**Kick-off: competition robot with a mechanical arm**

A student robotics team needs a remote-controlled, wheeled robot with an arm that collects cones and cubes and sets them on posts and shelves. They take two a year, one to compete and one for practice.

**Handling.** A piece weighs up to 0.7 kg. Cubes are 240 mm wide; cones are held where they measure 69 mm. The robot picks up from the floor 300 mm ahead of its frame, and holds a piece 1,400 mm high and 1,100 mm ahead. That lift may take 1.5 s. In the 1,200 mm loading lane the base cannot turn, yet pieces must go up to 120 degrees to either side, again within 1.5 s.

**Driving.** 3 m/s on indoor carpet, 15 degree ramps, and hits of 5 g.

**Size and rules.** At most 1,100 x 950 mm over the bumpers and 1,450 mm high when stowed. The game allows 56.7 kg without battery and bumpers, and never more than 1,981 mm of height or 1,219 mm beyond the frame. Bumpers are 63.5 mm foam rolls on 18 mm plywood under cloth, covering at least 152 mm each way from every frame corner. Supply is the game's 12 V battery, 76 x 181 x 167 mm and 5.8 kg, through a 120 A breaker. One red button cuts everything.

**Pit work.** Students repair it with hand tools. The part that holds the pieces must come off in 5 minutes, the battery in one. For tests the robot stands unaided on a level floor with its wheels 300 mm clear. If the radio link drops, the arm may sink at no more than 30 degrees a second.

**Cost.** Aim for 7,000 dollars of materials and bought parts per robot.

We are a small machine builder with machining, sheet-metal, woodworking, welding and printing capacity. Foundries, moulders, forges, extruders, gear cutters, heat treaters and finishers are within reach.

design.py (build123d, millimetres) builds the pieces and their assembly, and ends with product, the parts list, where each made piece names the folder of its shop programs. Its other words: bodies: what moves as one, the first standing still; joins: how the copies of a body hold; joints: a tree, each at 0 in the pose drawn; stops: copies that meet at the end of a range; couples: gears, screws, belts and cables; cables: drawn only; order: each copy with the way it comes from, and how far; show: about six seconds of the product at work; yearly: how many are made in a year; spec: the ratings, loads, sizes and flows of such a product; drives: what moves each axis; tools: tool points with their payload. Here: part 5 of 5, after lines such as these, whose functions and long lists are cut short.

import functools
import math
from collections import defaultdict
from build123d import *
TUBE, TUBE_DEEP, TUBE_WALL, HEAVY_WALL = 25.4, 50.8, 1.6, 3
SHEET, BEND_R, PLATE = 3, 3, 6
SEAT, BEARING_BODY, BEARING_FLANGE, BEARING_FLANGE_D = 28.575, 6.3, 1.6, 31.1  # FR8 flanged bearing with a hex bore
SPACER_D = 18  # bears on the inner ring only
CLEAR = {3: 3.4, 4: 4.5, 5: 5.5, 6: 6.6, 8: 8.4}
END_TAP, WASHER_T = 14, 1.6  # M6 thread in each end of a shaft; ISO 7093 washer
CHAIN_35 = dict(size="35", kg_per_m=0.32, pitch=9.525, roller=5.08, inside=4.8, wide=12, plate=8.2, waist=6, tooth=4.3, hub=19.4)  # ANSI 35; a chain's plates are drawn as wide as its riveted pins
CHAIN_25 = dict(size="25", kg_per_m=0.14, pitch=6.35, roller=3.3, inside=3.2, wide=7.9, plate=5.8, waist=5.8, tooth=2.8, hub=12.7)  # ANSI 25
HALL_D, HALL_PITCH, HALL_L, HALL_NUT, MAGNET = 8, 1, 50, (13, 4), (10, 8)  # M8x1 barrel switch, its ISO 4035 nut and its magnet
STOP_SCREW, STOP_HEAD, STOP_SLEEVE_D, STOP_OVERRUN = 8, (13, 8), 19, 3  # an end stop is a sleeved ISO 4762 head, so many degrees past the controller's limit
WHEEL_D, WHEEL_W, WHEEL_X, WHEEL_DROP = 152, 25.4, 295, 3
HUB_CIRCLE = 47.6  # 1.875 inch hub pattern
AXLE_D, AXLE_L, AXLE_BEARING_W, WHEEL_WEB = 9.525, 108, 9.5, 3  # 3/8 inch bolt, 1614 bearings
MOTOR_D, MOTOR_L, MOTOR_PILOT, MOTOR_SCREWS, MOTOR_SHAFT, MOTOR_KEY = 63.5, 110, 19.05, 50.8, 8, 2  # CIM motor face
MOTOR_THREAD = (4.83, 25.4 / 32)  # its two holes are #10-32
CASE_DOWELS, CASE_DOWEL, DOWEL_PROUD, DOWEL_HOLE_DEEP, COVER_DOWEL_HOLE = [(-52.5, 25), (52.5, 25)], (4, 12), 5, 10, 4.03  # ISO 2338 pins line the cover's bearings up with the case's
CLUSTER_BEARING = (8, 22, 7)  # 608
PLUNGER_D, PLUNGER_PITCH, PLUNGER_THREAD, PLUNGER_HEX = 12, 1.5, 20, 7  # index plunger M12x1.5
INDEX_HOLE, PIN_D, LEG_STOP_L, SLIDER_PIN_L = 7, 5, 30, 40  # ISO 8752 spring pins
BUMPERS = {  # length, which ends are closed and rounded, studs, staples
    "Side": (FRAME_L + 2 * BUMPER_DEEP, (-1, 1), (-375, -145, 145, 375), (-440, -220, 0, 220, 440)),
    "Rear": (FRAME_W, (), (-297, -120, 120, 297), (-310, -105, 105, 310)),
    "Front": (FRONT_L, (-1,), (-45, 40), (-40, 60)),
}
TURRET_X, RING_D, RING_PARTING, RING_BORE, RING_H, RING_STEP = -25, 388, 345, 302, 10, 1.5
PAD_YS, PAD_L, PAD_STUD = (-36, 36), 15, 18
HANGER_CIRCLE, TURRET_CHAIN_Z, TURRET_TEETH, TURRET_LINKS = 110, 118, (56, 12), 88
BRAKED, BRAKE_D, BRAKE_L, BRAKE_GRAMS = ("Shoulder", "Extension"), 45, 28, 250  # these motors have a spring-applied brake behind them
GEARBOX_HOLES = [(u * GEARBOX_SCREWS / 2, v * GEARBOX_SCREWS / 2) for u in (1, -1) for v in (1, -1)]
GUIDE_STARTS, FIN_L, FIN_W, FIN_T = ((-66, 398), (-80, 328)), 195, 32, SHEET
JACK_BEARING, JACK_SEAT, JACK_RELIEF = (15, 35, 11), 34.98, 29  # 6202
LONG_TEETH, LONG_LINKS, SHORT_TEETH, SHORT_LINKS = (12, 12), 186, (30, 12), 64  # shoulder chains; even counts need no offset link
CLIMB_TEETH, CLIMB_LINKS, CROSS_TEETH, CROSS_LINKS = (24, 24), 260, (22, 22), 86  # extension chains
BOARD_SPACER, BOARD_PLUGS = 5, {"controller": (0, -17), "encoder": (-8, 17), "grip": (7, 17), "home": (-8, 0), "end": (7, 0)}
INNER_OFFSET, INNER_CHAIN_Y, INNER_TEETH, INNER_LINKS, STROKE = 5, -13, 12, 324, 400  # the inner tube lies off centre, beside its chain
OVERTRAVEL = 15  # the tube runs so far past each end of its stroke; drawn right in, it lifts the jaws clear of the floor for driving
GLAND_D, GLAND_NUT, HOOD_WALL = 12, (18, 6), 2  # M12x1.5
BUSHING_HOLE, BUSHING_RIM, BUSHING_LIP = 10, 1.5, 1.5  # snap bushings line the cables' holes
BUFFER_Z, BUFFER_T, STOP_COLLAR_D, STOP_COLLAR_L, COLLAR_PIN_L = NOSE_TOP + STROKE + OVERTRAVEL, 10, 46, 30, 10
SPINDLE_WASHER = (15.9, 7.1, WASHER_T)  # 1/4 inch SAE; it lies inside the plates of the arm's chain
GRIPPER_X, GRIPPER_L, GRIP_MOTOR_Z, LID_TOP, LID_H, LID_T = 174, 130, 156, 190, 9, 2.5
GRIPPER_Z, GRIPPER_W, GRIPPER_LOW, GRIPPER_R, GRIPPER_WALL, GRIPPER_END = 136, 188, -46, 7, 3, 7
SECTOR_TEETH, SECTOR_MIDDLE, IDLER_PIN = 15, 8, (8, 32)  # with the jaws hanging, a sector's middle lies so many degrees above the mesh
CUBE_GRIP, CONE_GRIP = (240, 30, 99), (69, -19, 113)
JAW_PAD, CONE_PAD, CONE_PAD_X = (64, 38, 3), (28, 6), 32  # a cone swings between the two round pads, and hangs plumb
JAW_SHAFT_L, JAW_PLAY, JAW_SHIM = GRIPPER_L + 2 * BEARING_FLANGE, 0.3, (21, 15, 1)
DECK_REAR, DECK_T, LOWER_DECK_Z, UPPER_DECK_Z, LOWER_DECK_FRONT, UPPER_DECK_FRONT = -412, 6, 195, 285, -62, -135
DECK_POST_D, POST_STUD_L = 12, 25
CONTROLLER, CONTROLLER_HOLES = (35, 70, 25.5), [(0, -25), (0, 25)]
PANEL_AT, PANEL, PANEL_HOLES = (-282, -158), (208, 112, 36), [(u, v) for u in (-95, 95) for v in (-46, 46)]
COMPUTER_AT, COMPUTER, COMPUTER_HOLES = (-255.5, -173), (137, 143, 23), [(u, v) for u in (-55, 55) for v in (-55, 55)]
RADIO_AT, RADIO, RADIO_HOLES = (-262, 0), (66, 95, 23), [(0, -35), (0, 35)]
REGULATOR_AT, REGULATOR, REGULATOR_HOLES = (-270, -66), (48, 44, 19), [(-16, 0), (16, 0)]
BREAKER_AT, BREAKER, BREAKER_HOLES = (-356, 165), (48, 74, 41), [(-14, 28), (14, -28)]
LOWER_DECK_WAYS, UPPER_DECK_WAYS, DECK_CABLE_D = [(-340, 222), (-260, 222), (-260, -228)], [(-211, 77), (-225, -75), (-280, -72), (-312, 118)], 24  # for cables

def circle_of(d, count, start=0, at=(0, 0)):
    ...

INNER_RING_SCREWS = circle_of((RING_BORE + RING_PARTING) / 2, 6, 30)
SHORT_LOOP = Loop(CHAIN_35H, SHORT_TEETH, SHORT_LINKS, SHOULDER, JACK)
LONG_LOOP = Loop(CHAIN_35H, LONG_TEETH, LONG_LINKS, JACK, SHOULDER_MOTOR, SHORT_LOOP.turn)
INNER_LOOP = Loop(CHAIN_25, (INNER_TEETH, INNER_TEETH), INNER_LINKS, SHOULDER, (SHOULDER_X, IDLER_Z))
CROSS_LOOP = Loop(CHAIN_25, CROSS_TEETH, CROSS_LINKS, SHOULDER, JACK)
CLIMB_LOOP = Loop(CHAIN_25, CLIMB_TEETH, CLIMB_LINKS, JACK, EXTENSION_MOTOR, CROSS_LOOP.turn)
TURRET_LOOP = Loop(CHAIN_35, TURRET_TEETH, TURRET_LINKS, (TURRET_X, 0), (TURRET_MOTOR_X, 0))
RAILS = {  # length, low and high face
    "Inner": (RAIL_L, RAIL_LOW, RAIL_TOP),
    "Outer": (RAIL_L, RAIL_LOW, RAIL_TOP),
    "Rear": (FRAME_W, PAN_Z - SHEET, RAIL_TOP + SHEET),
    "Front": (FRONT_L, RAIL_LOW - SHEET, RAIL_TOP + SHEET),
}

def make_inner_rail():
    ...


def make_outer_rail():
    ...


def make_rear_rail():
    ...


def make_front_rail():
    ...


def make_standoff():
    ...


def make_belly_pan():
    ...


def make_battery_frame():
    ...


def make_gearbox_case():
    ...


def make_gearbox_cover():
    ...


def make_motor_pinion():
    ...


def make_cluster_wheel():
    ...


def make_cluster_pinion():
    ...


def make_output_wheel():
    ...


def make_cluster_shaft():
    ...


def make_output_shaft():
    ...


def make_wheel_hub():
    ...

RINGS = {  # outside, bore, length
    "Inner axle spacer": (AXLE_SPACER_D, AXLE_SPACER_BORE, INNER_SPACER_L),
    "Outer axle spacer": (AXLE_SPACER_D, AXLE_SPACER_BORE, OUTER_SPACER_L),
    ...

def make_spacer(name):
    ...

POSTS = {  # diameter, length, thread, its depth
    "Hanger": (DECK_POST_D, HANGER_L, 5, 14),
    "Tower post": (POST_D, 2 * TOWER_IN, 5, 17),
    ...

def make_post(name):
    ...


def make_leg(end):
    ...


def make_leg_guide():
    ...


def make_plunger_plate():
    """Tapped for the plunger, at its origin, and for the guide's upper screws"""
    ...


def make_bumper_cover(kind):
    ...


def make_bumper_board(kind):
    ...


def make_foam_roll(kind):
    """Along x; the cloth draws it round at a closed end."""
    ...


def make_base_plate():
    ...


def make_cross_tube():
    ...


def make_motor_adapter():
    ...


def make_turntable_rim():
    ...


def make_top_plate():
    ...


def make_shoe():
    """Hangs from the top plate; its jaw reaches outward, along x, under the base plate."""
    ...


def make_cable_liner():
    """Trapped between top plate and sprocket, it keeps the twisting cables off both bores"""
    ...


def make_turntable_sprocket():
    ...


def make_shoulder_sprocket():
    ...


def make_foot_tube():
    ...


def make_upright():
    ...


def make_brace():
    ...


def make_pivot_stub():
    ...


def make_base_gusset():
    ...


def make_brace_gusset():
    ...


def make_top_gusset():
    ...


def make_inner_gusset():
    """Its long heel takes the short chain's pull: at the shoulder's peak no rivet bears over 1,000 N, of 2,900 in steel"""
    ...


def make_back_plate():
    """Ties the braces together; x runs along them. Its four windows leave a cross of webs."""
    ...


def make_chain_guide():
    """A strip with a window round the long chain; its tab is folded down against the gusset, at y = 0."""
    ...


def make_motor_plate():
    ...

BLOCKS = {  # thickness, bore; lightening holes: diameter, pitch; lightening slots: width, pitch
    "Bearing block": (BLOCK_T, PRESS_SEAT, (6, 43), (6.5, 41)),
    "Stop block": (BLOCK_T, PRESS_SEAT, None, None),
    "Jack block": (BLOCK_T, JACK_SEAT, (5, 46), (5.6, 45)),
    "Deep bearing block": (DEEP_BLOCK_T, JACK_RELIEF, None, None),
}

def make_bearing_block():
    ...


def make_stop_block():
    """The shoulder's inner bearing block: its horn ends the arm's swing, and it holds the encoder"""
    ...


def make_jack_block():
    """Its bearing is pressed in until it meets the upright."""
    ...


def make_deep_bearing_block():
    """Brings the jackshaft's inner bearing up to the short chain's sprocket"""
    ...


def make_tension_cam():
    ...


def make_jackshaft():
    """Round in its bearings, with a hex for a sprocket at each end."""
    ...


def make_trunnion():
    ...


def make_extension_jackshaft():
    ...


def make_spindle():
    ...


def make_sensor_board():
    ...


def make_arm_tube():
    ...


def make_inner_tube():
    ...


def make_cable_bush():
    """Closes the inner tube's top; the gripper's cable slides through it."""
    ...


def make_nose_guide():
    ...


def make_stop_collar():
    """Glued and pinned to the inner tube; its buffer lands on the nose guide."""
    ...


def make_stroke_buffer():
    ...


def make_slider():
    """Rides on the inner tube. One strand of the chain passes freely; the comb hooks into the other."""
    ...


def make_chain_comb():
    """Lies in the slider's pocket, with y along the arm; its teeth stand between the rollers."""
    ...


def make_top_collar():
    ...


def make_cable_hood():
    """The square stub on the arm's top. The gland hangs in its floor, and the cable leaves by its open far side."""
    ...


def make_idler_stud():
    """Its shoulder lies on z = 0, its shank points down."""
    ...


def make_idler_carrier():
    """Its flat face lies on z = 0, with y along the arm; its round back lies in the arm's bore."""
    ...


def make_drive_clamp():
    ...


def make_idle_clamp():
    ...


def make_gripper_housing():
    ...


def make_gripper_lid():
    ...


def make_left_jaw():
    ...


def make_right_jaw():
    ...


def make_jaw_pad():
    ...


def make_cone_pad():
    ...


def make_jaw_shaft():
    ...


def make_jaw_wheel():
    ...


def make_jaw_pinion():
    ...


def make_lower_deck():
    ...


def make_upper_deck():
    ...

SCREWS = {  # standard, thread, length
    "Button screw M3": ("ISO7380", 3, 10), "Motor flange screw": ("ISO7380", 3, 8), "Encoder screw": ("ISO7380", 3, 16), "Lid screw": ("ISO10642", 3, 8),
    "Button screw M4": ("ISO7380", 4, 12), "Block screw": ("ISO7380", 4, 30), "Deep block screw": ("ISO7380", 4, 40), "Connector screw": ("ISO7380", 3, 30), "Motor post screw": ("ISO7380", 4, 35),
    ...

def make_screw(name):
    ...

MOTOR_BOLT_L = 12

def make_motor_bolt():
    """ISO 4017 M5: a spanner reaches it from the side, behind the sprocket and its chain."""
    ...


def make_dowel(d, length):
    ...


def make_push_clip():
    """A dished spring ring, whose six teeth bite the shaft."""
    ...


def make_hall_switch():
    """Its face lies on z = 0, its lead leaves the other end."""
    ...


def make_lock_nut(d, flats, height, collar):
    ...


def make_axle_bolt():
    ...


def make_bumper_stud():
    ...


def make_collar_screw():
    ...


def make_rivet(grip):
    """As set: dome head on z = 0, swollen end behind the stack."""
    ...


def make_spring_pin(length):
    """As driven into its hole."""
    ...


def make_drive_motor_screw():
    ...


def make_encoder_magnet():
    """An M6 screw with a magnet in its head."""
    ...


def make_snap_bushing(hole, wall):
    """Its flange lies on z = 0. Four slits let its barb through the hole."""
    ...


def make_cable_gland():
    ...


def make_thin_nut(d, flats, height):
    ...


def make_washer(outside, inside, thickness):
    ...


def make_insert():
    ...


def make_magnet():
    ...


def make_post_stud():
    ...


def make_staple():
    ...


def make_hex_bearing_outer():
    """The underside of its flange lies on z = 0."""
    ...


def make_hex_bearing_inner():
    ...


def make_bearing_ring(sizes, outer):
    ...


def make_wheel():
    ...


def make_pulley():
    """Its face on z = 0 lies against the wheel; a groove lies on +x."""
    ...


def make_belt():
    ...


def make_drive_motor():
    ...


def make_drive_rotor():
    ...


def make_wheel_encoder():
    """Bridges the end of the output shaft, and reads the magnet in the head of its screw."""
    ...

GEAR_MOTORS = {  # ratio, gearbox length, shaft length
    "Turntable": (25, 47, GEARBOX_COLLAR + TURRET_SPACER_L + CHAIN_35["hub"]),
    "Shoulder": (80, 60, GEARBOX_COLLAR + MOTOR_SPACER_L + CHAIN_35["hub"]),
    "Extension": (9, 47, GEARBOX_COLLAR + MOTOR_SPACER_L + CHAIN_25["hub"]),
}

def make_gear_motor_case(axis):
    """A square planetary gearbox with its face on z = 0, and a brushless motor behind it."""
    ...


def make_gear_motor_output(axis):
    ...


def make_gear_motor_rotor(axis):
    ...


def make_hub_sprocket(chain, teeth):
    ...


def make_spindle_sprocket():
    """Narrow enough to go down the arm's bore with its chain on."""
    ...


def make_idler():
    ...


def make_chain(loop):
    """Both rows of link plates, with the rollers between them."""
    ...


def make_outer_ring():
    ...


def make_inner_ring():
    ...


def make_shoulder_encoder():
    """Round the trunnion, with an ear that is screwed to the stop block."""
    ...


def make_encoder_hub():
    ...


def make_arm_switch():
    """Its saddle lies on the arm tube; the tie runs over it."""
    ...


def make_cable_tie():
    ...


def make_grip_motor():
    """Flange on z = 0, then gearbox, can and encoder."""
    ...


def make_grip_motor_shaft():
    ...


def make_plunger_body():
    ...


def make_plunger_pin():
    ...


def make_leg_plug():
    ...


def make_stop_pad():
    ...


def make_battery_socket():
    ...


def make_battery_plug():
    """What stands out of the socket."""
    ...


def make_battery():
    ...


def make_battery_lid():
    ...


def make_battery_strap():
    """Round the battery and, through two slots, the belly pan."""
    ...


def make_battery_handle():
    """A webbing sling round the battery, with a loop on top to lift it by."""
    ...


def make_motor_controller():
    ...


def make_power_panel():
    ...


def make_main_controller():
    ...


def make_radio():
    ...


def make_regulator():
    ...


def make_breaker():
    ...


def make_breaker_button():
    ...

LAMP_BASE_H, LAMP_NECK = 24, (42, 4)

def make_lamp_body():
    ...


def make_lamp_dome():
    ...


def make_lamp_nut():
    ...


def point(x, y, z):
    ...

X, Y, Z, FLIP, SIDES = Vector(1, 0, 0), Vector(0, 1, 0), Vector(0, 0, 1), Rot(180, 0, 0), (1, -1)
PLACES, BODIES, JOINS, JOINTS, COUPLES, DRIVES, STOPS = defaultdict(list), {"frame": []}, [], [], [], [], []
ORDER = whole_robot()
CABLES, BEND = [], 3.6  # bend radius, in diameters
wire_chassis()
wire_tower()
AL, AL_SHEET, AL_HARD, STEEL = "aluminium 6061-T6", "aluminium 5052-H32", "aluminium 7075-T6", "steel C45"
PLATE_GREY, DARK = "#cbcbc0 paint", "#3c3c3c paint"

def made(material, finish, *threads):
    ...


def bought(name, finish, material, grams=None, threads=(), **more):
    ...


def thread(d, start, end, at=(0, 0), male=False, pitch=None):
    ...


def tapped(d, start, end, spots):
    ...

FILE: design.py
MADE = {
    **{f"{kind} rail": made(AL_SHEET, "aluminium") for kind in RAILS},
    **{name: made(AL, "aluminium") for name in (
        "Belly pan", "Battery frame", "Gearbox cover", "Wheel hub", "Base plate", "Cross tube", "Motor adapter", "Turntable rim", "Drive clamp", "Idle clamp", "Inner tube", "Plunger plate", *RINGS, *POSTS)},
    **{name: made(AL_HARD, "aluminium") for name in (
        "Standoff", "Output shaft", "Jaw shaft", "Extension jackshaft", "Spindle", "Turntable sprocket", "Shoulder sprocket", "Jaw wheel", "Chain comb", "Idler carrier")},
    **{name: made(AL_HARD, "dark grey aluminium") for name in ("Cluster wheel", "Output wheel")},
    **{name: made("case-hardening steel 16MnCr5", "blackened steel") for name in ("Motor pinion", "Cluster pinion")},
    **{name: made(STEEL, "blackened steel") for name in ("Cluster shaft", "Jaw pinion", "Idler stud")},
    **{name: made("alloy steel 42CrMo4", "blackened steel") for name in ("Jackshaft", "Trunnion")},  # bar sold quenched and tempered
    **{name: made(AL, "white paint") for name in ("Foot tube", "Upright", "Brace", "Pivot stub")},
    **{name: made(AL, PLATE_GREY) for name in ("Base gusset", "Brace gusset", "Top gusset", "Inner gusset", "Back plate", "Top plate", "Front leg", "Rear leg")},
    **{name: made(AL, DARK) for name in (*BLOCKS, "Motor plate")},
    **{name: made("acetal (POM)", "black plastic") for name in ("Gearbox case", "Leg guide", "Turntable shoe")},
    **{name: made("PA12", "#8a8a88 plastic") for name in ("Nose guide", "Slider", "Top collar", "Cable bush", "Cable liner", "Stop collar")},
    **{name: made("PA12", "white plastic") for name in ("Left jaw", "Right jaw", "Cable hood")},
    **{name: made("PC", "white plastic") for name in ("Lower deck", "Upper deck")},
    **{f"{kind} bumper board": made("plywood", "plywood") for kind in BUMPERS},
    **{f"{kind} bumper cover": made("fabric", "black fabric") for kind in BUMPERS},
    "Chain guide": made(AL_SHEET, DARK), "Tension cam": made("brass C360", "brass"), "Arm tube": made(AL, "#8e8c88 paint"),
    "Gripper housing": made("PA12", "#5362d1 plastic"), "Gripper lid": made("PA12", "black plastic"), "Stroke buffer": made("rubber NR", "black rubber"),
    **{name: made("rubber NR", "#e6e6e0 rubber") for name in ("Jaw pad", "Cone pad")},
    "Sensor board": made("FR4", "green plastic"),
}
HUB_SPROCKETS = {f"Sprocket {size} {teeth}T": (chain, teeth) for size, chain, counts in (
    (35, CHAIN_35, (LONG_TEETH[0], TURRET_TEETH[1], SHORT_TEETH[1])), (25, CHAIN_25, (CROSS_TEETH[0], CLIMB_TEETH[0]))) for teeth in counts}
CHAINS = {"Long chain": LONG_LOOP, "Short chain": SHORT_LOOP, "Turntable chain": TURRET_LOOP, "Climbing chain": CLIMB_LOOP, "Cross chain": CROSS_LOOP, "Arm chain": INNER_LOOP}
RIVETS = {  # the stack that it grips, and its size
    "Frame rivet": (2 * SHEET, "10, dome, aluminium, grip 4 to 6"), "Tower rivet": (SHEET + TUBE_WALL, "10, dome, aluminium, grip 4 to 6"),
    "Guide rivet": (FIN_T + SHEET + TUBE_WALL, "12, dome, aluminium, grip 6 to 8"),
}
HEX_BEARING, AXLE_BEARING = "flanged ball bearing FR8-2RS, 1/2 inch hex bore x 28.575 x 7.9", "ball bearing 1614-2RS, 9.525 x 28.575 x 9.5"
DRIVE_MOTOR, GRIP_GEAR_MOTOR = "brushed DC motor, 2.5 inch CIM size, 12 V 337 W 5310 rpm", "planetary gear motor 36 mm, 12 V 25 W, 100:1, 60 rpm, 3 N m, with encoder and square flange"
SLEWING_RING, ENCODER = "ball bearing turntable ring 388 x 302 x 10, aluminium, 120 kg", "through-bore absolute magnetic encoder, 1/2 inch hex, 5 V"
SEALED_BATTERY, MAIN_BREAKER, LAMP = "sealed lead-acid battery 12 V 18 Ah", "thermal circuit breaker and main switch 120 A 12 V", "panel signal lamp 12 V 1 W, amber, M22"
PLUNGER, UNC = "index plunger M12x1.5, pin 6, travel 6, with rest position", 25.4 / 16
BATTERY_CONNECTOR = "two-pole battery connector SB50, 120 A, for 16 mm2"
NUTTED = ("Gearbox bolt", "Cross tube bolt", "Socket bolt", "Foot bolt", "Connector screw", "Lug screw", "Turntable stop screw")  # these run into lock nuts
BOUGHT = {
    **{name: {"bought": f"{standard} M{d}x{length}" + ("" if name in NUTTED else " with nylon locking patch"), "finish": "blackened steel"} for name, (standard, d, length) in SCREWS.items()},
    **{name: bought(f"blind rivet 4.8 x {size}", "aluminium", "aluminium", 1.2, set=True) for name, (grip, size) in RIVETS.items()},
    **{name: bought(f"sprocket ANSI {name.split()[1]}, {teeth} teeth, 1/2 inch hex bore", "#6e6e6e paint", "aluminium") for name, (chain, teeth) in HUB_SPROCKETS.items()},
    **{name: bought(f"roller chain ANSI {loop.chain['size']}, simplex, {len(loop.pins)} pitches", "blackened steel", "steel",
                    round(len(loop.pins) * loop.chain["pitch"] * loop.chain["kg_per_m"])) for name, loop in CHAINS.items()},
    **{f"{kind} foam roll": bought(f"polyethylene foam roll 63.5 x {BUMPERS[kind][0]:.0f}", "black foam", "foam", round(BUMPERS[kind][0] * 0.09)) for kind in BUMPERS},
    **{f"{axis} {part}": bought(f"brushless motor 12 V 400 W 5680 rpm with hall sensors and planetary gearbox {ratio}:1, 1/2 inch hex output" + ", with spring-applied brake 12 V, 0.3 to 0.4 N m" * (axis in BRAKED), finish, "steel", grams, threads)
       for axis, (ratio, box, shaft) in GEAR_MOTORS.items() for part, finish, grams, threads in (
           ("gear motor", "steel" if axis == "Turntable" else DARK, 300 + 5 * box + BRAKE_GRAMS * (axis in BRAKED), tapped(5, 0, -11, GEARBOX_HOLES)),
           ("gearbox output", "steel", 3 * box, [thread(6, shaft, shaft - END_TAP)]), ("motor rotor", "steel", 170, ()))},
    "Lock nut M5": {"bought": "ISO7040 M5"}, "Lock nut M6": {"bought": "ISO7040 M6"}, "Washer M5": {"bought": "ISO7089 M5"}, "Washer M6": {"bought": "ISO7089 M6"},
    "Post stud": {"bought": f"ROD M5x{POST_STUD_L}"}, "Insert M3": {"bought": "INSERT M3x5"},
    "Lock nut M3": {"bought": "ISO10511 M3"}, "Lock nut M4": {"bought": "ISO10511 M4"}, "Washer M4": {"bought": "ISO7089 M4"},
    "Cable gland": {"bought": "GLAND M12"}, "Gland nut": {"bought": "ISO4035 M12x1.5"}, "Switch magnet": {"bought": "MAGNET 10x8"},
    **{name: bought(f"slotted spring pin ISO 8752 5 x {length}, steel", "blackened steel", "spring steel") for name, length in (("Leg stop", LEG_STOP_L), ("Slider pin", SLIDER_PIN_L), ("Collar pin", COLLAR_PIN_L))},
    **{name: {"bought": f"ISO2338 {d}x{length}"} for name, (d, length) in (("Case dowel", CASE_DOWEL), ("Idler pin", IDLER_PIN))},
    "Lock nut M8": {"bought": "ISO7040 M8"}, "Washer M8": {"bought": "ISO7089 M8"}, "Plunger nut": {"bought": "ISO4035 M12x1.5"}, "Switch nut": {"bought": "ISO4035 M8x1"},
    "Motor bolt": {"bought": f"ISO4017 M5x{MOTOR_BOLT_L} with nylon locking patch", "finish": "blackened steel"},
    "Jack bearing outer ring": {"bought": "BEARING 6202"}, "Jack bearing inner ring": {"bought": "BEARING 6202"},
    "Head rivet": bought("steel blind rivet 4.8 x 10, dome, zinc steel, grip 4 to 6", "zinc steel", "zinc steel", 2.3, set=True),
    "Pinion clip": bought("push-on retaining clip for an 8 mm shaft, outside 15", "blackened steel", "spring steel", flexible=True),
    "Stop sleeve": bought("polyurethane buffer sleeve 13 x 19 x 8, 90 Shore A", "black rubber", "TPU"),
    "Hall switch": bought(f"magnetic proximity switch M8x1 x {HALL_L}, hall effect, 5 V", "steel", "brass", 14, [thread(HALL_D, 0, HALL_L - 4, male=True, pitch=HALL_PITCH)]),
    **{name: bought(f"nylon snap bushing (cable grommet) for a {hole} mm hole, {wall} mm panel", finish, "PA6", flexible=True)
       for name, hole, wall, finish in (("Tube bushing", BUSHING_HOLE, TUBE_WALL, "black plastic"), ("Deck bushing", DECK_CABLE_D, DECK_T, "white plastic"))},
    "Drive motor screw": bought("socket cap screw #10-32 x 5/8 inch with nylon locking patch", "blackened steel", "steel", threads=[thread(MOTOR_THREAD[0], 0, -15.9, male=True, pitch=MOTOR_THREAD[1])]),
    "Collar screw": {"bought": "TAPPING 2.9x9.5"}, "Cluster bearing outer ring": {"bought": "BEARING 608"}, "Cluster bearing inner ring": {"bought": "BEARING 608"},
    "Shaft end washer": bought("large or penny washer ISO7093 M6, 18 x 1.6, zinc steel", "zinc steel", "steel"),
    "Spindle washer": bought("flat washer 1/4 inch SAE, 15.9 x 1.6, zinc steel", "zinc steel", "steel"),
    "Jaw shim": bought("shim ring 15 x 21 x 1, steel, DIN 988", "steel", "steel"),
    "Board spacer": bought("aluminium round spacer M3 x 5, plain, outside 6", "aluminium", "aluminium"),
    "Staple": bought("staple 53/8, crown 11.4 x leg 8, fine wire", "blackened steel", "steel"),
    "Bumper stud": bought("rib-neck bolt M6 x 30", "zinc steel", "steel", threads=[thread(6, -5, -30, male=True)]),
    "Axle bolt": bought("hexagon bolt 3/8-16 x 4 1/4 inch, grade 8", "zinc steel", "steel", threads=[thread(AXLE_D, 25 - AXLE_L, -AXLE_L, male=True, pitch=UNC)]),
    "Axle nut": bought("nylon-insert nut 3/8-16", "zinc steel", "steel", threads=[thread(AXLE_D, 0, 8.5, pitch=UNC)]),
    "Hex bearing outer ring": bought(HEX_BEARING, "steel", "steel", 16), "Hex bearing inner ring": bought(HEX_BEARING, "steel", "steel", 8),
    "Axle bearing outer ring": bought(AXLE_BEARING, "steel", "steel", 20), "Axle bearing inner ring": bought(AXLE_BEARING, "steel", "steel", 8),
    "Wheel": bought("robot traction wheel 6 x 1 inch, rubber tread, 1.875 inch hub pattern", "#b8b8b4 plastic", "polycarbonate", 230, tapped(5, WHEEL_W / 2, -WHEEL_W / 2, circle_of(HUB_CIRCLE, 6))),
    "Pulley": bought("timing pulley HTD 5M, 42 teeth, 15 mm belt, 1.875 inch hub pattern", "black plastic", "polycarbonate", 50),
    "Drive belt": bought("timing belt round-tooth 5 mm, 15 wide, endless, 800 long, 160 teeth", "black rubber", "rubber", 45, flexible=True),
    "Drive motor": bought(DRIVE_MOTOR, "black paint", "steel", 820, [thread(MOTOR_THREAD[0], 0, -11, (0, s * MOTOR_SCREWS / 2), pitch=MOTOR_THREAD[1]) for s in SIDES]),
    "Drive motor rotor": bought(DRIVE_MOTOR, "steel", "steel", 450),
    "Wheel encoder": bought("magnetic shaft-end encoder 5 V, 4096 counts", "black plastic", "ABS", 12),
    "Encoder magnet": bought("screw M6x12 with nylon locking patch and a diametric magnet in its head", "steel", "steel", threads=[thread(6, 0, -12, male=True)]),
    "Slewing ring outer race": bought(SLEWING_RING, "aluminium", "aluminium", 640), "Slewing ring inner race": bought(SLEWING_RING, "aluminium", "aluminium", 580, tapped(5, RING_H, 0, INNER_RING_SCREWS)),
    "Spindle sprocket": bought("sprocket ANSI 25, 12 teeth, 1/2 inch hex bore, narrow hub", "steel", "steel"),
    "Idler": bought("idler sprocket ANSI 25, 12 teeth, with sintered bronze bush, bore 8", "steel", "steel"),
    "Shoulder encoder": bought(ENCODER, "black plastic", "ABS", 25), "Shoulder encoder hub": bought(ENCODER, "black plastic", "acetal", 5),
    "Arm switch": bought("magnetic cylinder switch 5 V, hall effect, with saddle", "black plastic", "ABS", 6),
    "Cable tie": bought("cable tie 2.5 x 200, nylon, 80 N", "#8a8a88 plastic", "PA6", flexible=True),
    "Grip motor": bought(GRIP_GEAR_MOTOR, "#2a2a2a paint", "steel", 330), "Grip motor shaft": bought(GRIP_GEAR_MOTOR, "steel", "steel", 20),
    "Plunger body": bought(PLUNGER, "zinc steel", "zinc steel", 16, [thread(PLUNGER_D, -1, -PLUNGER_THREAD, male=True, pitch=PLUNGER_PITCH)]),
    "Plunger pin": bought(PLUNGER, "black", "steel pin, blackened, with a pa6 knob", 16),
    "Leg plug": bought("ribbed tube end plug for square tube 1 inch x 1.6", "#cbcbc0 plastic", "HDPE"),
    "Stop pad": bought("rubber buffer 20 x 15, one stud M6 x 18", "black rubber", "rubber", 13, [thread(6, 0, -PAD_STUD, male=True)]),
    "Battery": bought(SEALED_BATTERY, "#e8e8dc plastic", "ABS", 5600), "Battery lid": bought(SEALED_BATTERY, "#5c5c5a plastic", "ABS", 200),
    "Battery socket": bought(BATTERY_CONNECTOR, "red plastic", "PC", 35), "Battery plug": bought(BATTERY_CONNECTOR, "red plastic", "PC", 35),
    "Battery strap": bought("cam buckle strap 25 x 600", "black fabric", "fabric", 35, flexible=True),
    "Battery handle": bought("battery lifting strap, webbing 20 wide, 50 kg", "black fabric", "fabric", 20, flexible=True),
    "Radio regulator": bought("voltage regulator module, buck-boost, 5 to 16 V in, 12 V 2 A out", "#262626 plastic", "ABS", 50, tapped(4, 0, 10, REGULATOR_HOLES)),
    "Motor controller": bought("motor controller, brushed and brushless, 12 V 60 A (100 A peak), CAN, with brake output", "#262626 plastic", "ABS", 110, tapped(4, 0, 10, CONTROLLER_HOLES)),
    "Power panel": bought("power distribution panel 12 V, 20 channels with breakers of 2 to 40 A", "#262626 plastic", "ABS", 520, tapped(4, 0, 10, PANEL_HOLES)),
    "Main controller": bought("robot controller 12 V 45 W with gyro, CAN and 5 V sensor supply", "#5c5c5a plastic", "ABS", 360, tapped(4, 0, 10, COMPUTER_HOLES)),
    "Radio": bought("wireless access point 12 V 6 W", "white plastic", "ABS", 130, tapped(4, 0, 10, RADIO_HOLES)),
    "Main breaker": bought(MAIN_BREAKER, "#d8d8d4 plastic", "bakelite", 110, tapped(4, 0, 10, BREAKER_HOLES)), "Breaker button": bought(MAIN_BREAKER, "red plastic", "ABS", 1),
    "Signal lamp": bought(LAMP, "#9a9a96 plastic", "PC", 45, [thread(22, 0, -28, male=True, pitch=1.5), thread(LAMP_NECK[0], LAMP_BASE_H, LAMP_BASE_H + LAMP_NECK[1], male=True, pitch=1)]),
    "Signal lamp dome": bought(LAMP, "#f2ea10 plastic", "PC", 12, [thread(LAMP_NECK[0], 0, LAMP_NECK[1] + 1, pitch=1)]),
    "Lamp nut": bought("panel nut M22x1.5, plastic", "#d8d8d4 plastic", "PA6", 3, [thread(22, 0, 9, pitch=1.5)]),
}


def copies(name, piece):
    return [at * piece for at in PLACES[name]]


if __name__ == "__main__":
    assembly = Compound(children=[
        *copies("Belly pan", make_belly_pan()),  # Belly pan
        *copies("Standoff", make_standoff()),  # Standoff
        *copies("Battery frame", make_battery_frame()),  # Battery frame
        *copies("Inner rail", make_inner_rail()),  # Inner rail
        *copies("Gearbox case", make_gearbox_case()),  # Gearbox case
        *copies("Motor pinion", make_motor_pinion()),  # Motor pinion
        *copies("Cluster shaft", make_cluster_shaft()),  # Cluster shaft
        *copies("Cluster wheel", make_cluster_wheel()),  # Cluster wheel
        *copies("Cluster pinion", make_cluster_pinion()),  # Cluster pinion
        *copies("Output wheel", make_output_wheel()),  # Output wheel
        *copies("Output shaft", make_output_shaft()),  # Output shaft
        *copies("Gearbox cover", make_gearbox_cover()),  # Gearbox cover
        *copies("Leg guide", make_leg_guide()),  # Leg guide
        *copies("Plunger plate", make_plunger_plate()),  # Plunger plate
        *copies("Inner axle spacer", make_spacer("Inner axle spacer")),  # Inner axle spacer
        *copies("Wheel hub", make_wheel_hub()),  # Wheel hub
        *copies("Bearing spacer", make_spacer("Bearing spacer")),  # Bearing spacer
        *copies("Outer axle spacer", make_spacer("Outer axle spacer")),  # Outer axle spacer
        *copies("Outer rail", make_outer_rail()),  # Outer rail
        *copies("Rear rail", make_rear_rail()),  # Rear rail
        *copies("Rear deck post", make_post("Rear deck post")),  # Rear deck post
        *copies("Front rail", make_front_rail()),  # Front rail
        *copies("Base plate", make_base_plate()),  # Base plate
        *copies("Cross tube", make_cross_tube()),  # Cross tube
        *copies("Crush sleeve", make_spacer("Crush sleeve")),  # Crush sleeve
        *copies("Front deck post", make_post("Front deck post")),  # Front deck post
        *copies("Motor adapter", make_motor_adapter()),  # Motor adapter
        *copies("Turntable spacer", make_spacer("Turntable spacer")),  # Turntable spacer
        *copies("Turntable rim", make_turntable_rim()),  # Turntable rim
        *copies("Stop spacer", make_spacer("Stop spacer")),  # Stop spacer
        *copies("Turntable shoe", make_shoe()),  # Turntable shoe
        *copies("Lower deck", make_lower_deck()),  # Lower deck
        *copies("Upper deck post", make_post("Upper deck post")),  # Upper deck post
        *copies("Upper deck", make_upper_deck()),  # Upper deck
        *copies("Base gusset", make_base_gusset()),  # Base gusset
        *copies("Foot tube", make_foot_tube()),  # Foot tube
        *copies("Foot sleeve", make_spacer("Foot sleeve")),  # Foot sleeve
        *copies("Upright", make_upright()),  # Upright
        *copies("Brace", make_brace()),  # Brace
        *copies("Brace gusset", make_brace_gusset()),  # Brace gusset
        *copies("Top gusset", make_top_gusset()),  # Top gusset
        *copies("Inner gusset", make_inner_gusset()),  # Inner gusset
        *copies("Pivot stub", make_pivot_stub()),  # Pivot stub
        *copies("Bearing block", make_bearing_block()),  # Bearing block
        *copies("Deep bearing block", make_deep_bearing_block()),  # Deep bearing block
        *copies("Jack block", make_jack_block()),  # Jack block
        *copies("Stop block", make_stop_block()),  # Stop block
        *copies("Tension cam", make_tension_cam()),  # Tension cam
        *copies("Tower post", make_post("Tower post")),  # Tower post
        *copies("Chain guide", make_chain_guide()),  # Chain guide
        *copies("Jackshaft", make_jackshaft()),  # Jackshaft
        *copies("Trunnion", make_trunnion()),  # Trunnion
        *copies("Motor spacer", make_spacer("Motor spacer")),  # Motor spacer
        *copies("Arm tube", make_arm_tube()),  # Arm tube
        *copies("Nose guide", make_nose_guide()),  # Nose guide
        *copies("Idler stud", make_idler_stud()),  # Idler stud
        *copies("Idler carrier", make_idler_carrier()),  # Idler carrier
        *copies("Stop collar", make_stop_collar()),  # Stop collar
        *copies("Stroke buffer", make_stroke_buffer()),  # Stroke buffer
        *copies("Inner tube", make_inner_tube()),  # Inner tube
        *copies("Slider", make_slider()),  # Slider
        *copies("Chain comb", make_chain_comb()),  # Chain comb
        *copies("Cable bush", make_cable_bush()),  # Cable bush
        *copies("Drive clamp", make_drive_clamp()),  # Drive clamp
        *copies("Shoulder sprocket", make_shoulder_sprocket()),  # Shoulder sprocket
        *copies("Idle clamp", make_idle_clamp()),  # Idle clamp
        *copies("Spindle", make_spindle()),  # Spindle
        *copies("Shaft spacer", make_spacer("Shaft spacer")),  # Shaft spacer
        *copies("Cable hood", make_cable_hood()),  # Cable hood
        *copies("Top collar", make_top_collar()),  # Top collar
        *copies("Gripper housing", make_gripper_housing()),  # Gripper housing
        *copies("Jaw wheel", make_jaw_wheel()),  # Jaw wheel
        *copies("Jaw spacer", make_spacer("Jaw spacer")),  # Jaw spacer
        *copies("Left jaw", make_left_jaw()),  # Left jaw

        *copies("Jaw pad", make_jaw_pad()),  # Jaw pad
        *copies("Cone pad", make_cone_pad()),  # Cone pad
        *copies("Jaw shaft", make_jaw_shaft()),  # Jaw shaft
        *copies("Right jaw", make_right_jaw()),  # Right jaw
        *copies("Jaw pinion", make_jaw_pinion()),  # Jaw pinion
        *copies("Gripper lid", make_gripper_lid()),  # Gripper lid
        *copies("Extension jackshaft", make_extension_jackshaft()),  # Extension jackshaft
        *copies("Motor plate", make_motor_plate()),  # Motor plate
        *copies("Motor post", make_post("Motor post")),  # Motor post
        *copies("Sensor board", make_sensor_board()),  # Sensor board
        *copies("Back plate", make_back_plate()),  # Back plate
        *copies("Top plate", make_top_plate()),  # Top plate
        *copies("Hanger", make_post("Hanger")),  # Hanger
        *copies("Cable liner", make_cable_liner()),  # Cable liner
        *copies("Turntable sprocket", make_turntable_sprocket()),  # Turntable sprocket
        *copies("Front leg", make_leg("Front")),  # Front leg
        *copies("Rear leg", make_leg("Rear")),  # Rear leg
        *copies("Rear bumper board", make_bumper_board("Rear")),  # Rear bumper board
        *copies("Rear bumper cover", make_bumper_cover("Rear")),  # Rear bumper cover
        *copies("Front bumper board", make_bumper_board("Front")),  # Front bumper board
        *copies("Front bumper cover", make_bumper_cover("Front")),  # Front bumper cover
        *copies("Side bumper board", make_bumper_board("Side")),  # Side bumper board
        *copies("Side bumper cover", make_bumper_cover("Side")),  # Side bumper cover
        *copies("Short button screw M5", make_screw("Short button screw M5")),  # Short button screw M5
        *copies("Hex bearing outer ring", make_hex_bearing_outer()),  # Hex bearing outer ring
        *copies("Hex bearing inner ring", make_hex_bearing_inner()),  # Hex bearing inner ring
        *copies("Cluster bearing outer ring", make_bearing_ring(CLUSTER_BEARING, True)),  # Cluster bearing outer ring
        *copies("Cluster bearing inner ring", make_bearing_ring(CLUSTER_BEARING, False)),  # Cluster bearing inner ring
        *copies("Drive motor", make_drive_motor()),  # Drive motor
        *copies("Drive motor rotor", make_drive_rotor()),  # Drive motor rotor
        *copies("Drive motor screw", make_drive_motor_screw()),  # Drive motor screw
        *copies("Case dowel", make_dowel(*CASE_DOWEL)),  # Case dowel
        *copies("Pinion clip", make_push_clip()),  # Pinion clip
        *copies("Shaft end washer", make_washer(SPACER_D, 6.4, WASHER_T)),  # Shaft end washer
        *copies("Spindle washer", make_washer(*SPINDLE_WASHER)),  # Spindle washer
        *copies("Encoder magnet", make_encoder_magnet()),  # Encoder magnet
        *copies("Wheel encoder", make_wheel_encoder()),  # Wheel encoder
        *copies("Encoder screw", make_screw("Encoder screw")),  # Encoder screw
        *copies("Gearbox bolt", make_screw("Gearbox bolt")),  # Gearbox bolt
        *copies("Lock nut M5", make_lock_nut(5, 8, 4.7, 1.5)),  # Lock nut M5
        *copies("Long button screw M5", make_screw("Long button screw M5")),  # Long button screw M5
        *copies("Button screw M5", make_screw("Button screw M5")),  # Button screw M5
        *copies("Axle bolt", make_axle_bolt()),  # Axle bolt
        *copies("Wheel", make_wheel()),  # Wheel
        *copies("Pulley", make_pulley()),  # Pulley
        *copies("Pulley screw", make_screw("Pulley screw")),  # Pulley screw
        *copies("Axle bearing outer ring", make_bearing_ring((AXLE_D, SEAT, AXLE_BEARING_W), True)),  # Axle bearing outer ring
        *copies("Axle bearing inner ring", make_bearing_ring((AXLE_D, SEAT, AXLE_BEARING_W), False)),  # Axle bearing inner ring
        *copies("Drive belt", make_belt()),  # Drive belt
        *copies("Axle nut", make_lock_nut(AXLE_D, 14.3, 8.5, 2.5)),  # Axle nut
        *copies("Shaft end screw", make_screw("Shaft end screw")),  # Shaft end screw
        *copies("Frame rivet", make_rivet(RIVETS["Frame rivet"][0])),  # Frame rivet
        *copies("Cross tube bolt", make_screw("Cross tube bolt")),  # Cross tube bolt
        *copies("Washer M5", make_washer(10, 5.3, 1)),  # Washer M5
        *copies("Washer M6", make_washer(12, 6.4, WASHER_T)),  # Washer M6
        *copies("Stop pad", make_stop_pad()),  # Stop pad
        *copies("Lock nut M6", make_lock_nut(6, 10, 5.2, 1.8)),  # Lock nut M6
        *copies("Slewing ring outer race", make_outer_ring()),  # Slewing ring outer race
        *copies("Slewing ring inner race", make_inner_ring()),  # Slewing ring inner race
        *copies("Countersunk screw M5", make_screw("Countersunk screw M5")),  # Countersunk screw M5
        *copies("Turntable gear motor", make_gear_motor_case("Turntable")),  # Turntable gear motor
        *copies("Turntable gearbox output", make_gear_motor_output("Turntable")),  # Turntable gearbox output
        *copies("Turntable motor rotor", make_gear_motor_rotor("Turntable")),  # Turntable motor rotor
        *copies("Sprocket 35 12T", make_hub_sprocket(*HUB_SPROCKETS["Sprocket 35 12T"])),  # Sprocket 35 12T
        *copies("Adapter screw", make_screw("Adapter screw")),  # Adapter screw
        *copies("Motor bolt", make_motor_bolt()),  # Motor bolt
        *copies("Turntable stop screw", make_screw("Turntable stop screw")),  # Turntable stop screw
        *copies("Washer M8", make_washer(16, CLEAR[STOP_SCREW], WASHER_T)),  # Washer M8
        *copies("Lock nut M8", make_lock_nut(8, 13, 6.8, 2.4)),  # Lock nut M8
        *copies("Stop sleeve", make_washer(STOP_SLEEVE_D, *STOP_HEAD)),  # Stop sleeve
        *copies("Hall switch", make_hall_switch()),  # Hall switch
        *copies("Switch nut", make_thin_nut(HALL_D, *HALL_NUT)),  # Switch nut
        *copies("Shoe screw", make_screw("Shoe screw")),  # Shoe screw
        *copies("Deck bushing", make_snap_bushing(DECK_CABLE_D, DECK_T)),  # Deck bushing
        *copies("Motor controller", make_motor_controller()),  # Motor controller
        *copies("Button screw M4", make_screw("Button screw M4")),  # Button screw M4
        *copies("Power panel", make_power_panel()),  # Power panel
        *copies("Post stud", make_post_stud()),  # Post stud
        *copies("Main controller", make_main_controller()),  # Main controller
        *copies("Radio", make_radio()),  # Radio
        *copies("Radio regulator", make_regulator()),  # Radio regulator
        *copies("Main breaker", make_breaker()),  # Main breaker
        *copies("Breaker button", make_breaker_button()),  # Breaker button
        *copies("Signal lamp", make_lamp_body()),  # Signal lamp
        *copies("Signal lamp dome", make_lamp_dome()),  # Signal lamp dome
        *copies("Lamp nut", make_lamp_nut()),  # Lamp nut
        *copies("Battery socket", make_battery_socket()),  # Battery socket
        *copies("Battery plug", make_battery_plug()),  # Battery plug
        *copies("Connector screw", make_screw("Connector screw")),  # Connector screw
        *copies("Lock nut M3", make_lock_nut(3, 5.5, 2.4, 1.6)),  # Lock nut M3
        *copies("Tower rivet", make_rivet(RIVETS["Tower rivet"][0])),  # Tower rivet
        *copies("Head rivet", make_rivet(RIVETS["Tower rivet"][0])),  # Head rivet
        *copies("Jack bearing outer ring", make_bearing_ring(JACK_BEARING, True)),  # Jack bearing outer ring
        *copies("Jack bearing inner ring", make_bearing_ring(JACK_BEARING, False)),  # Jack bearing inner ring
        *copies("Block screw", make_screw("Block screw")),  # Block screw
        *copies("Deep block screw", make_screw("Deep block screw")),  # Deep block screw
        *copies("Tower post screw", make_screw("Tower post screw")),  # Tower post screw
        *copies("Motor post screw", make_screw("Motor post screw")),  # Motor post screw
        *copies("Washer M4", make_washer(9, 4.3, 0.8)),  # Washer M4
        *copies("Lock nut M4", make_lock_nut(4, 7, 3.2, 1.8)),  # Lock nut M4
        *copies("Guide rivet", make_rivet(RIVETS["Guide rivet"][0])),  # Guide rivet
        *copies("Shoulder gear motor", make_gear_motor_case("Shoulder")),  # Shoulder gear motor
        *copies("Shoulder gearbox output", make_gear_motor_output("Shoulder")),  # Shoulder gearbox output
        *copies("Shoulder motor rotor", make_gear_motor_rotor("Shoulder")),  # Shoulder motor rotor
        *copies("Long chain", make_chain(CHAINS["Long chain"])),  # Long chain
        *copies("Shoulder encoder", make_shoulder_encoder()),  # Shoulder encoder
        *copies("Shoulder encoder hub", make_encoder_hub()),  # Shoulder encoder hub
        *copies("Encoder anchor screw", make_screw("Encoder anchor screw")),  # Encoder anchor screw
        *copies("Lug screw", make_screw("Lug screw")),  # Lug screw
        *copies("Carrier screw", make_screw("Carrier screw")),  # Carrier screw
        *copies("Collar pin", make_spring_pin(COLLAR_PIN_L)),  # Collar pin
        *copies("Idler", make_idler()),  # Idler
        *copies("Slider pin", make_spring_pin(SLIDER_PIN_L)),  # Slider pin
        *copies("Switch magnet", make_magnet()),  # Switch magnet
        *copies("Tube bushing", make_snap_bushing(BUSHING_HOLE, TUBE_WALL)),  # Tube bushing
        *copies("Trunnion set screw", make_screw("Trunnion set screw")),  # Trunnion set screw
        *copies("Clamp screw", make_screw("Clamp screw")),  # Clamp screw
        *copies("Spindle sprocket", make_spindle_sprocket()),  # Spindle sprocket
        *copies("Set screw M4", make_screw("Set screw M4")),  # Set screw M4
        *copies("Sprocket 25 22T", make_hub_sprocket(*HUB_SPROCKETS["Sprocket 25 22T"])),  # Sprocket 25 22T
        *copies("Arm chain", make_chain(CHAINS["Arm chain"])),  # Arm chain
        *copies("Gland nut", make_thin_nut(GLAND_D, *GLAND_NUT)),  # Gland nut
        *copies("Cable gland", make_cable_gland()),  # Cable gland
        *copies("Collar screw", make_collar_screw()),  # Collar screw
        *copies("Arm switch", make_arm_switch()),  # Arm switch
        *copies("Cable tie", make_cable_tie()),  # Cable tie
        *copies("Insert M3", make_insert()),  # Insert M3
        *copies("Jaw shim", make_washer(*JAW_SHIM)),  # Jaw shim
        *copies("Idler pin", make_dowel(*IDLER_PIN)),  # Idler pin
        *copies("Grip motor", make_grip_motor()),  # Grip motor
        *copies("Grip motor shaft", make_grip_motor_shaft()),  # Grip motor shaft
        *copies("Motor flange screw", make_screw("Motor flange screw")),  # Motor flange screw
        *copies("Lid screw", make_screw("Lid screw")),  # Lid screw
        *copies("Socket bolt", make_screw("Socket bolt")),  # Socket bolt
        *copies("Sprocket 25 24T", make_hub_sprocket(*HUB_SPROCKETS["Sprocket 25 24T"])),  # Sprocket 25 24T
        *copies("Extension gear motor", make_gear_motor_case("Extension")),  # Extension gear motor
        *copies("Extension gearbox output", make_gear_motor_output("Extension")),  # Extension gearbox output
        *copies("Extension motor rotor", make_gear_motor_rotor("Extension")),  # Extension motor rotor
        *copies("Board spacer", make_washer(6, 3.2, BOARD_SPACER)),  # Board spacer
        *copies("Button screw M3", make_screw("Button screw M3")),  # Button screw M3
        *copies("Climbing chain", make_chain(CHAINS["Climbing chain"])),  # Climbing chain
        *copies("Short chain", make_chain(CHAINS["Short chain"])),  # Short chain
        *copies("Cross chain", make_chain(CHAINS["Cross chain"])),  # Cross chain
        *copies("Foot bolt", make_screw("Foot bolt")),  # Foot bolt
        *copies("Turntable screw", make_screw("Turntable screw")),  # Turntable screw
        *copies("Turntable chain", make_chain(CHAINS["Turntable chain"])),  # Turntable chain
        *copies("Leg plug", make_leg_plug()),  # Leg plug
        *copies("Leg stop", make_spring_pin(LEG_STOP_L)),  # Leg stop
        *copies("Plunger body", make_plunger_body()),  # Plunger body
        *copies("Plunger pin", make_plunger_pin()),  # Plunger pin
        *copies("Plunger nut", make_thin_nut(PLUNGER_D, *GLAND_NUT)),  # Plunger nut
        *copies("Battery", make_battery()),  # Battery
        *copies("Battery lid", make_battery_lid()),  # Battery lid
        *copies("Battery strap", make_battery_strap()),  # Battery strap
        *copies("Battery handle", make_battery_handle()),  # Battery handle
        *copies("Bumper stud", make_bumper_stud()),  # Bumper stud
        *copies("Rear foam roll", make_foam_roll("Rear")),  # Rear foam roll
        *copies("Staple", make_staple()),  # Staple
        *copies("Front foam roll", make_foam_roll("Front")),  # Front foam roll
        *copies("Side foam roll", make_foam_roll("Side")),  # Side foam roll
    ])

product = {
    "name": "Competition robot with turntable, tower and telescoping arm",
    "yearly": 2,  # a team builds one robot a season, and one to practise with
    "pieces": {**{name: {"folder": name.lower().replace(" ", "_"), **piece} for name, piece in MADE.items()}, **BOUGHT},
    "bodies": BODIES,
    "joins": JOINS,
    "joints": JOINTS,
    "stops": STOPS,
    "couples": COUPLES,
    "drives": DRIVES,
    "tools": [{"on": "Gripper housing-1", "at": point(GRIPPER_X + CONE_PAD_X, 0, GRIPPER_Z - CONE_GRIP[2]), "payload_kg": 0.7}],  # one cone
    # Supply rails
    #   12 V: battery, 18 Ah, through its two-pole connector and the 120 A main breaker (its red button is the stop button and cuts every drive) to the power panel; 16 mm2.
    #   12 V, 40 A each: seven panel branches to the motor controllers, five on the lower deck and two in the tower; 3.3 mm2. 12 V, 5 A: the gripper's controller in the tower.
    #   12 V, 10 A: panel to main controller. 12 V, 2 A: panel through the regulator to the radio, which so rides out the battery's dips. 12 V, 0.1 A: main controller to signal lamp.
    #   5 V, 1 A: main controller to both wheel encoders, the turntable's home switch and the leg switch, and by one 8-core cable to the sensor board.
    # Motors: deck controllers 1 to 4 feed the four drive motors, and 5 the turntable's; tower controllers 1 to 3 feed shoulder, extension and gripper.
    #   A brushless motor has three phases and a cable for its hall sensors, which on shoulder and extension also feeds the brake. A pose is held by current.
    #   The driver's stop, or a lost radio link, makes each controller short its motor's windings, so that the arm sinks at under 20 degrees a second.
    #   Without power the brakes close; each controller opens its brake only once it has hold of the motor.
    # Sensors: shoulder encoder, grip encoder and the arm's home and end switches plug into the sensor board. One CAN bus links all controllers, with 120 ohms at each end.
    #   The turntable counts its motor's hall sensors from the home switch. Shoulder and turntable are driven to 135 degrees at most, and the arm to its stroke at most; each has a stop beyond.
    #   Within that the controller limits swing and stroke together, so that the arm keeps to the game's height and reach even while it sinks. It also corrects the slide as the shoulder swings.
    # The gripper's motor and encoder share one 8-core spiral cable. The ties that hold the harness to posts and rails are left out
    "cables": CABLES,
    "order": ORDER,
    "show": [
        {"move": {"left wheels": 720, "right wheels": 720, "extension": -OVERTRAVEL}, "seconds": 0.7},
        {"move": {"shoulder": 45}, "seconds": 0.6},
        {"move": {"extension": STROKE, "gripper": CUBE_GRIP[1]}, "seconds": 1},
        {"move": {"gripper": CONE_GRIP[1]}, "seconds": 0.8},
        {"move": {"shoulder": 112, "extension": 0}, "seconds": 1},
        {"move": {"turntable": 50, "extension": 200}, "seconds": 1.3},
        {"move": {"gripper": 10}, "seconds": 0.5},
        {"move": {"turntable": 0, "extension": 0, "gripper": 0}, "seconds": 1.3},
        {"move": {"shoulder": 0}, "seconds": 1.2},
    ],
    "spec": {
        "grams": 54500,
        "volts": 12,
        "loads": [{"joint": "shoulder", "newton_metres": 65}, {"joint": "turntable", "newton_metres": 30}, {"joint": "extension", "newtons": 250}, {"joint": "gripper", "newton_metres": 10}],
    },
}
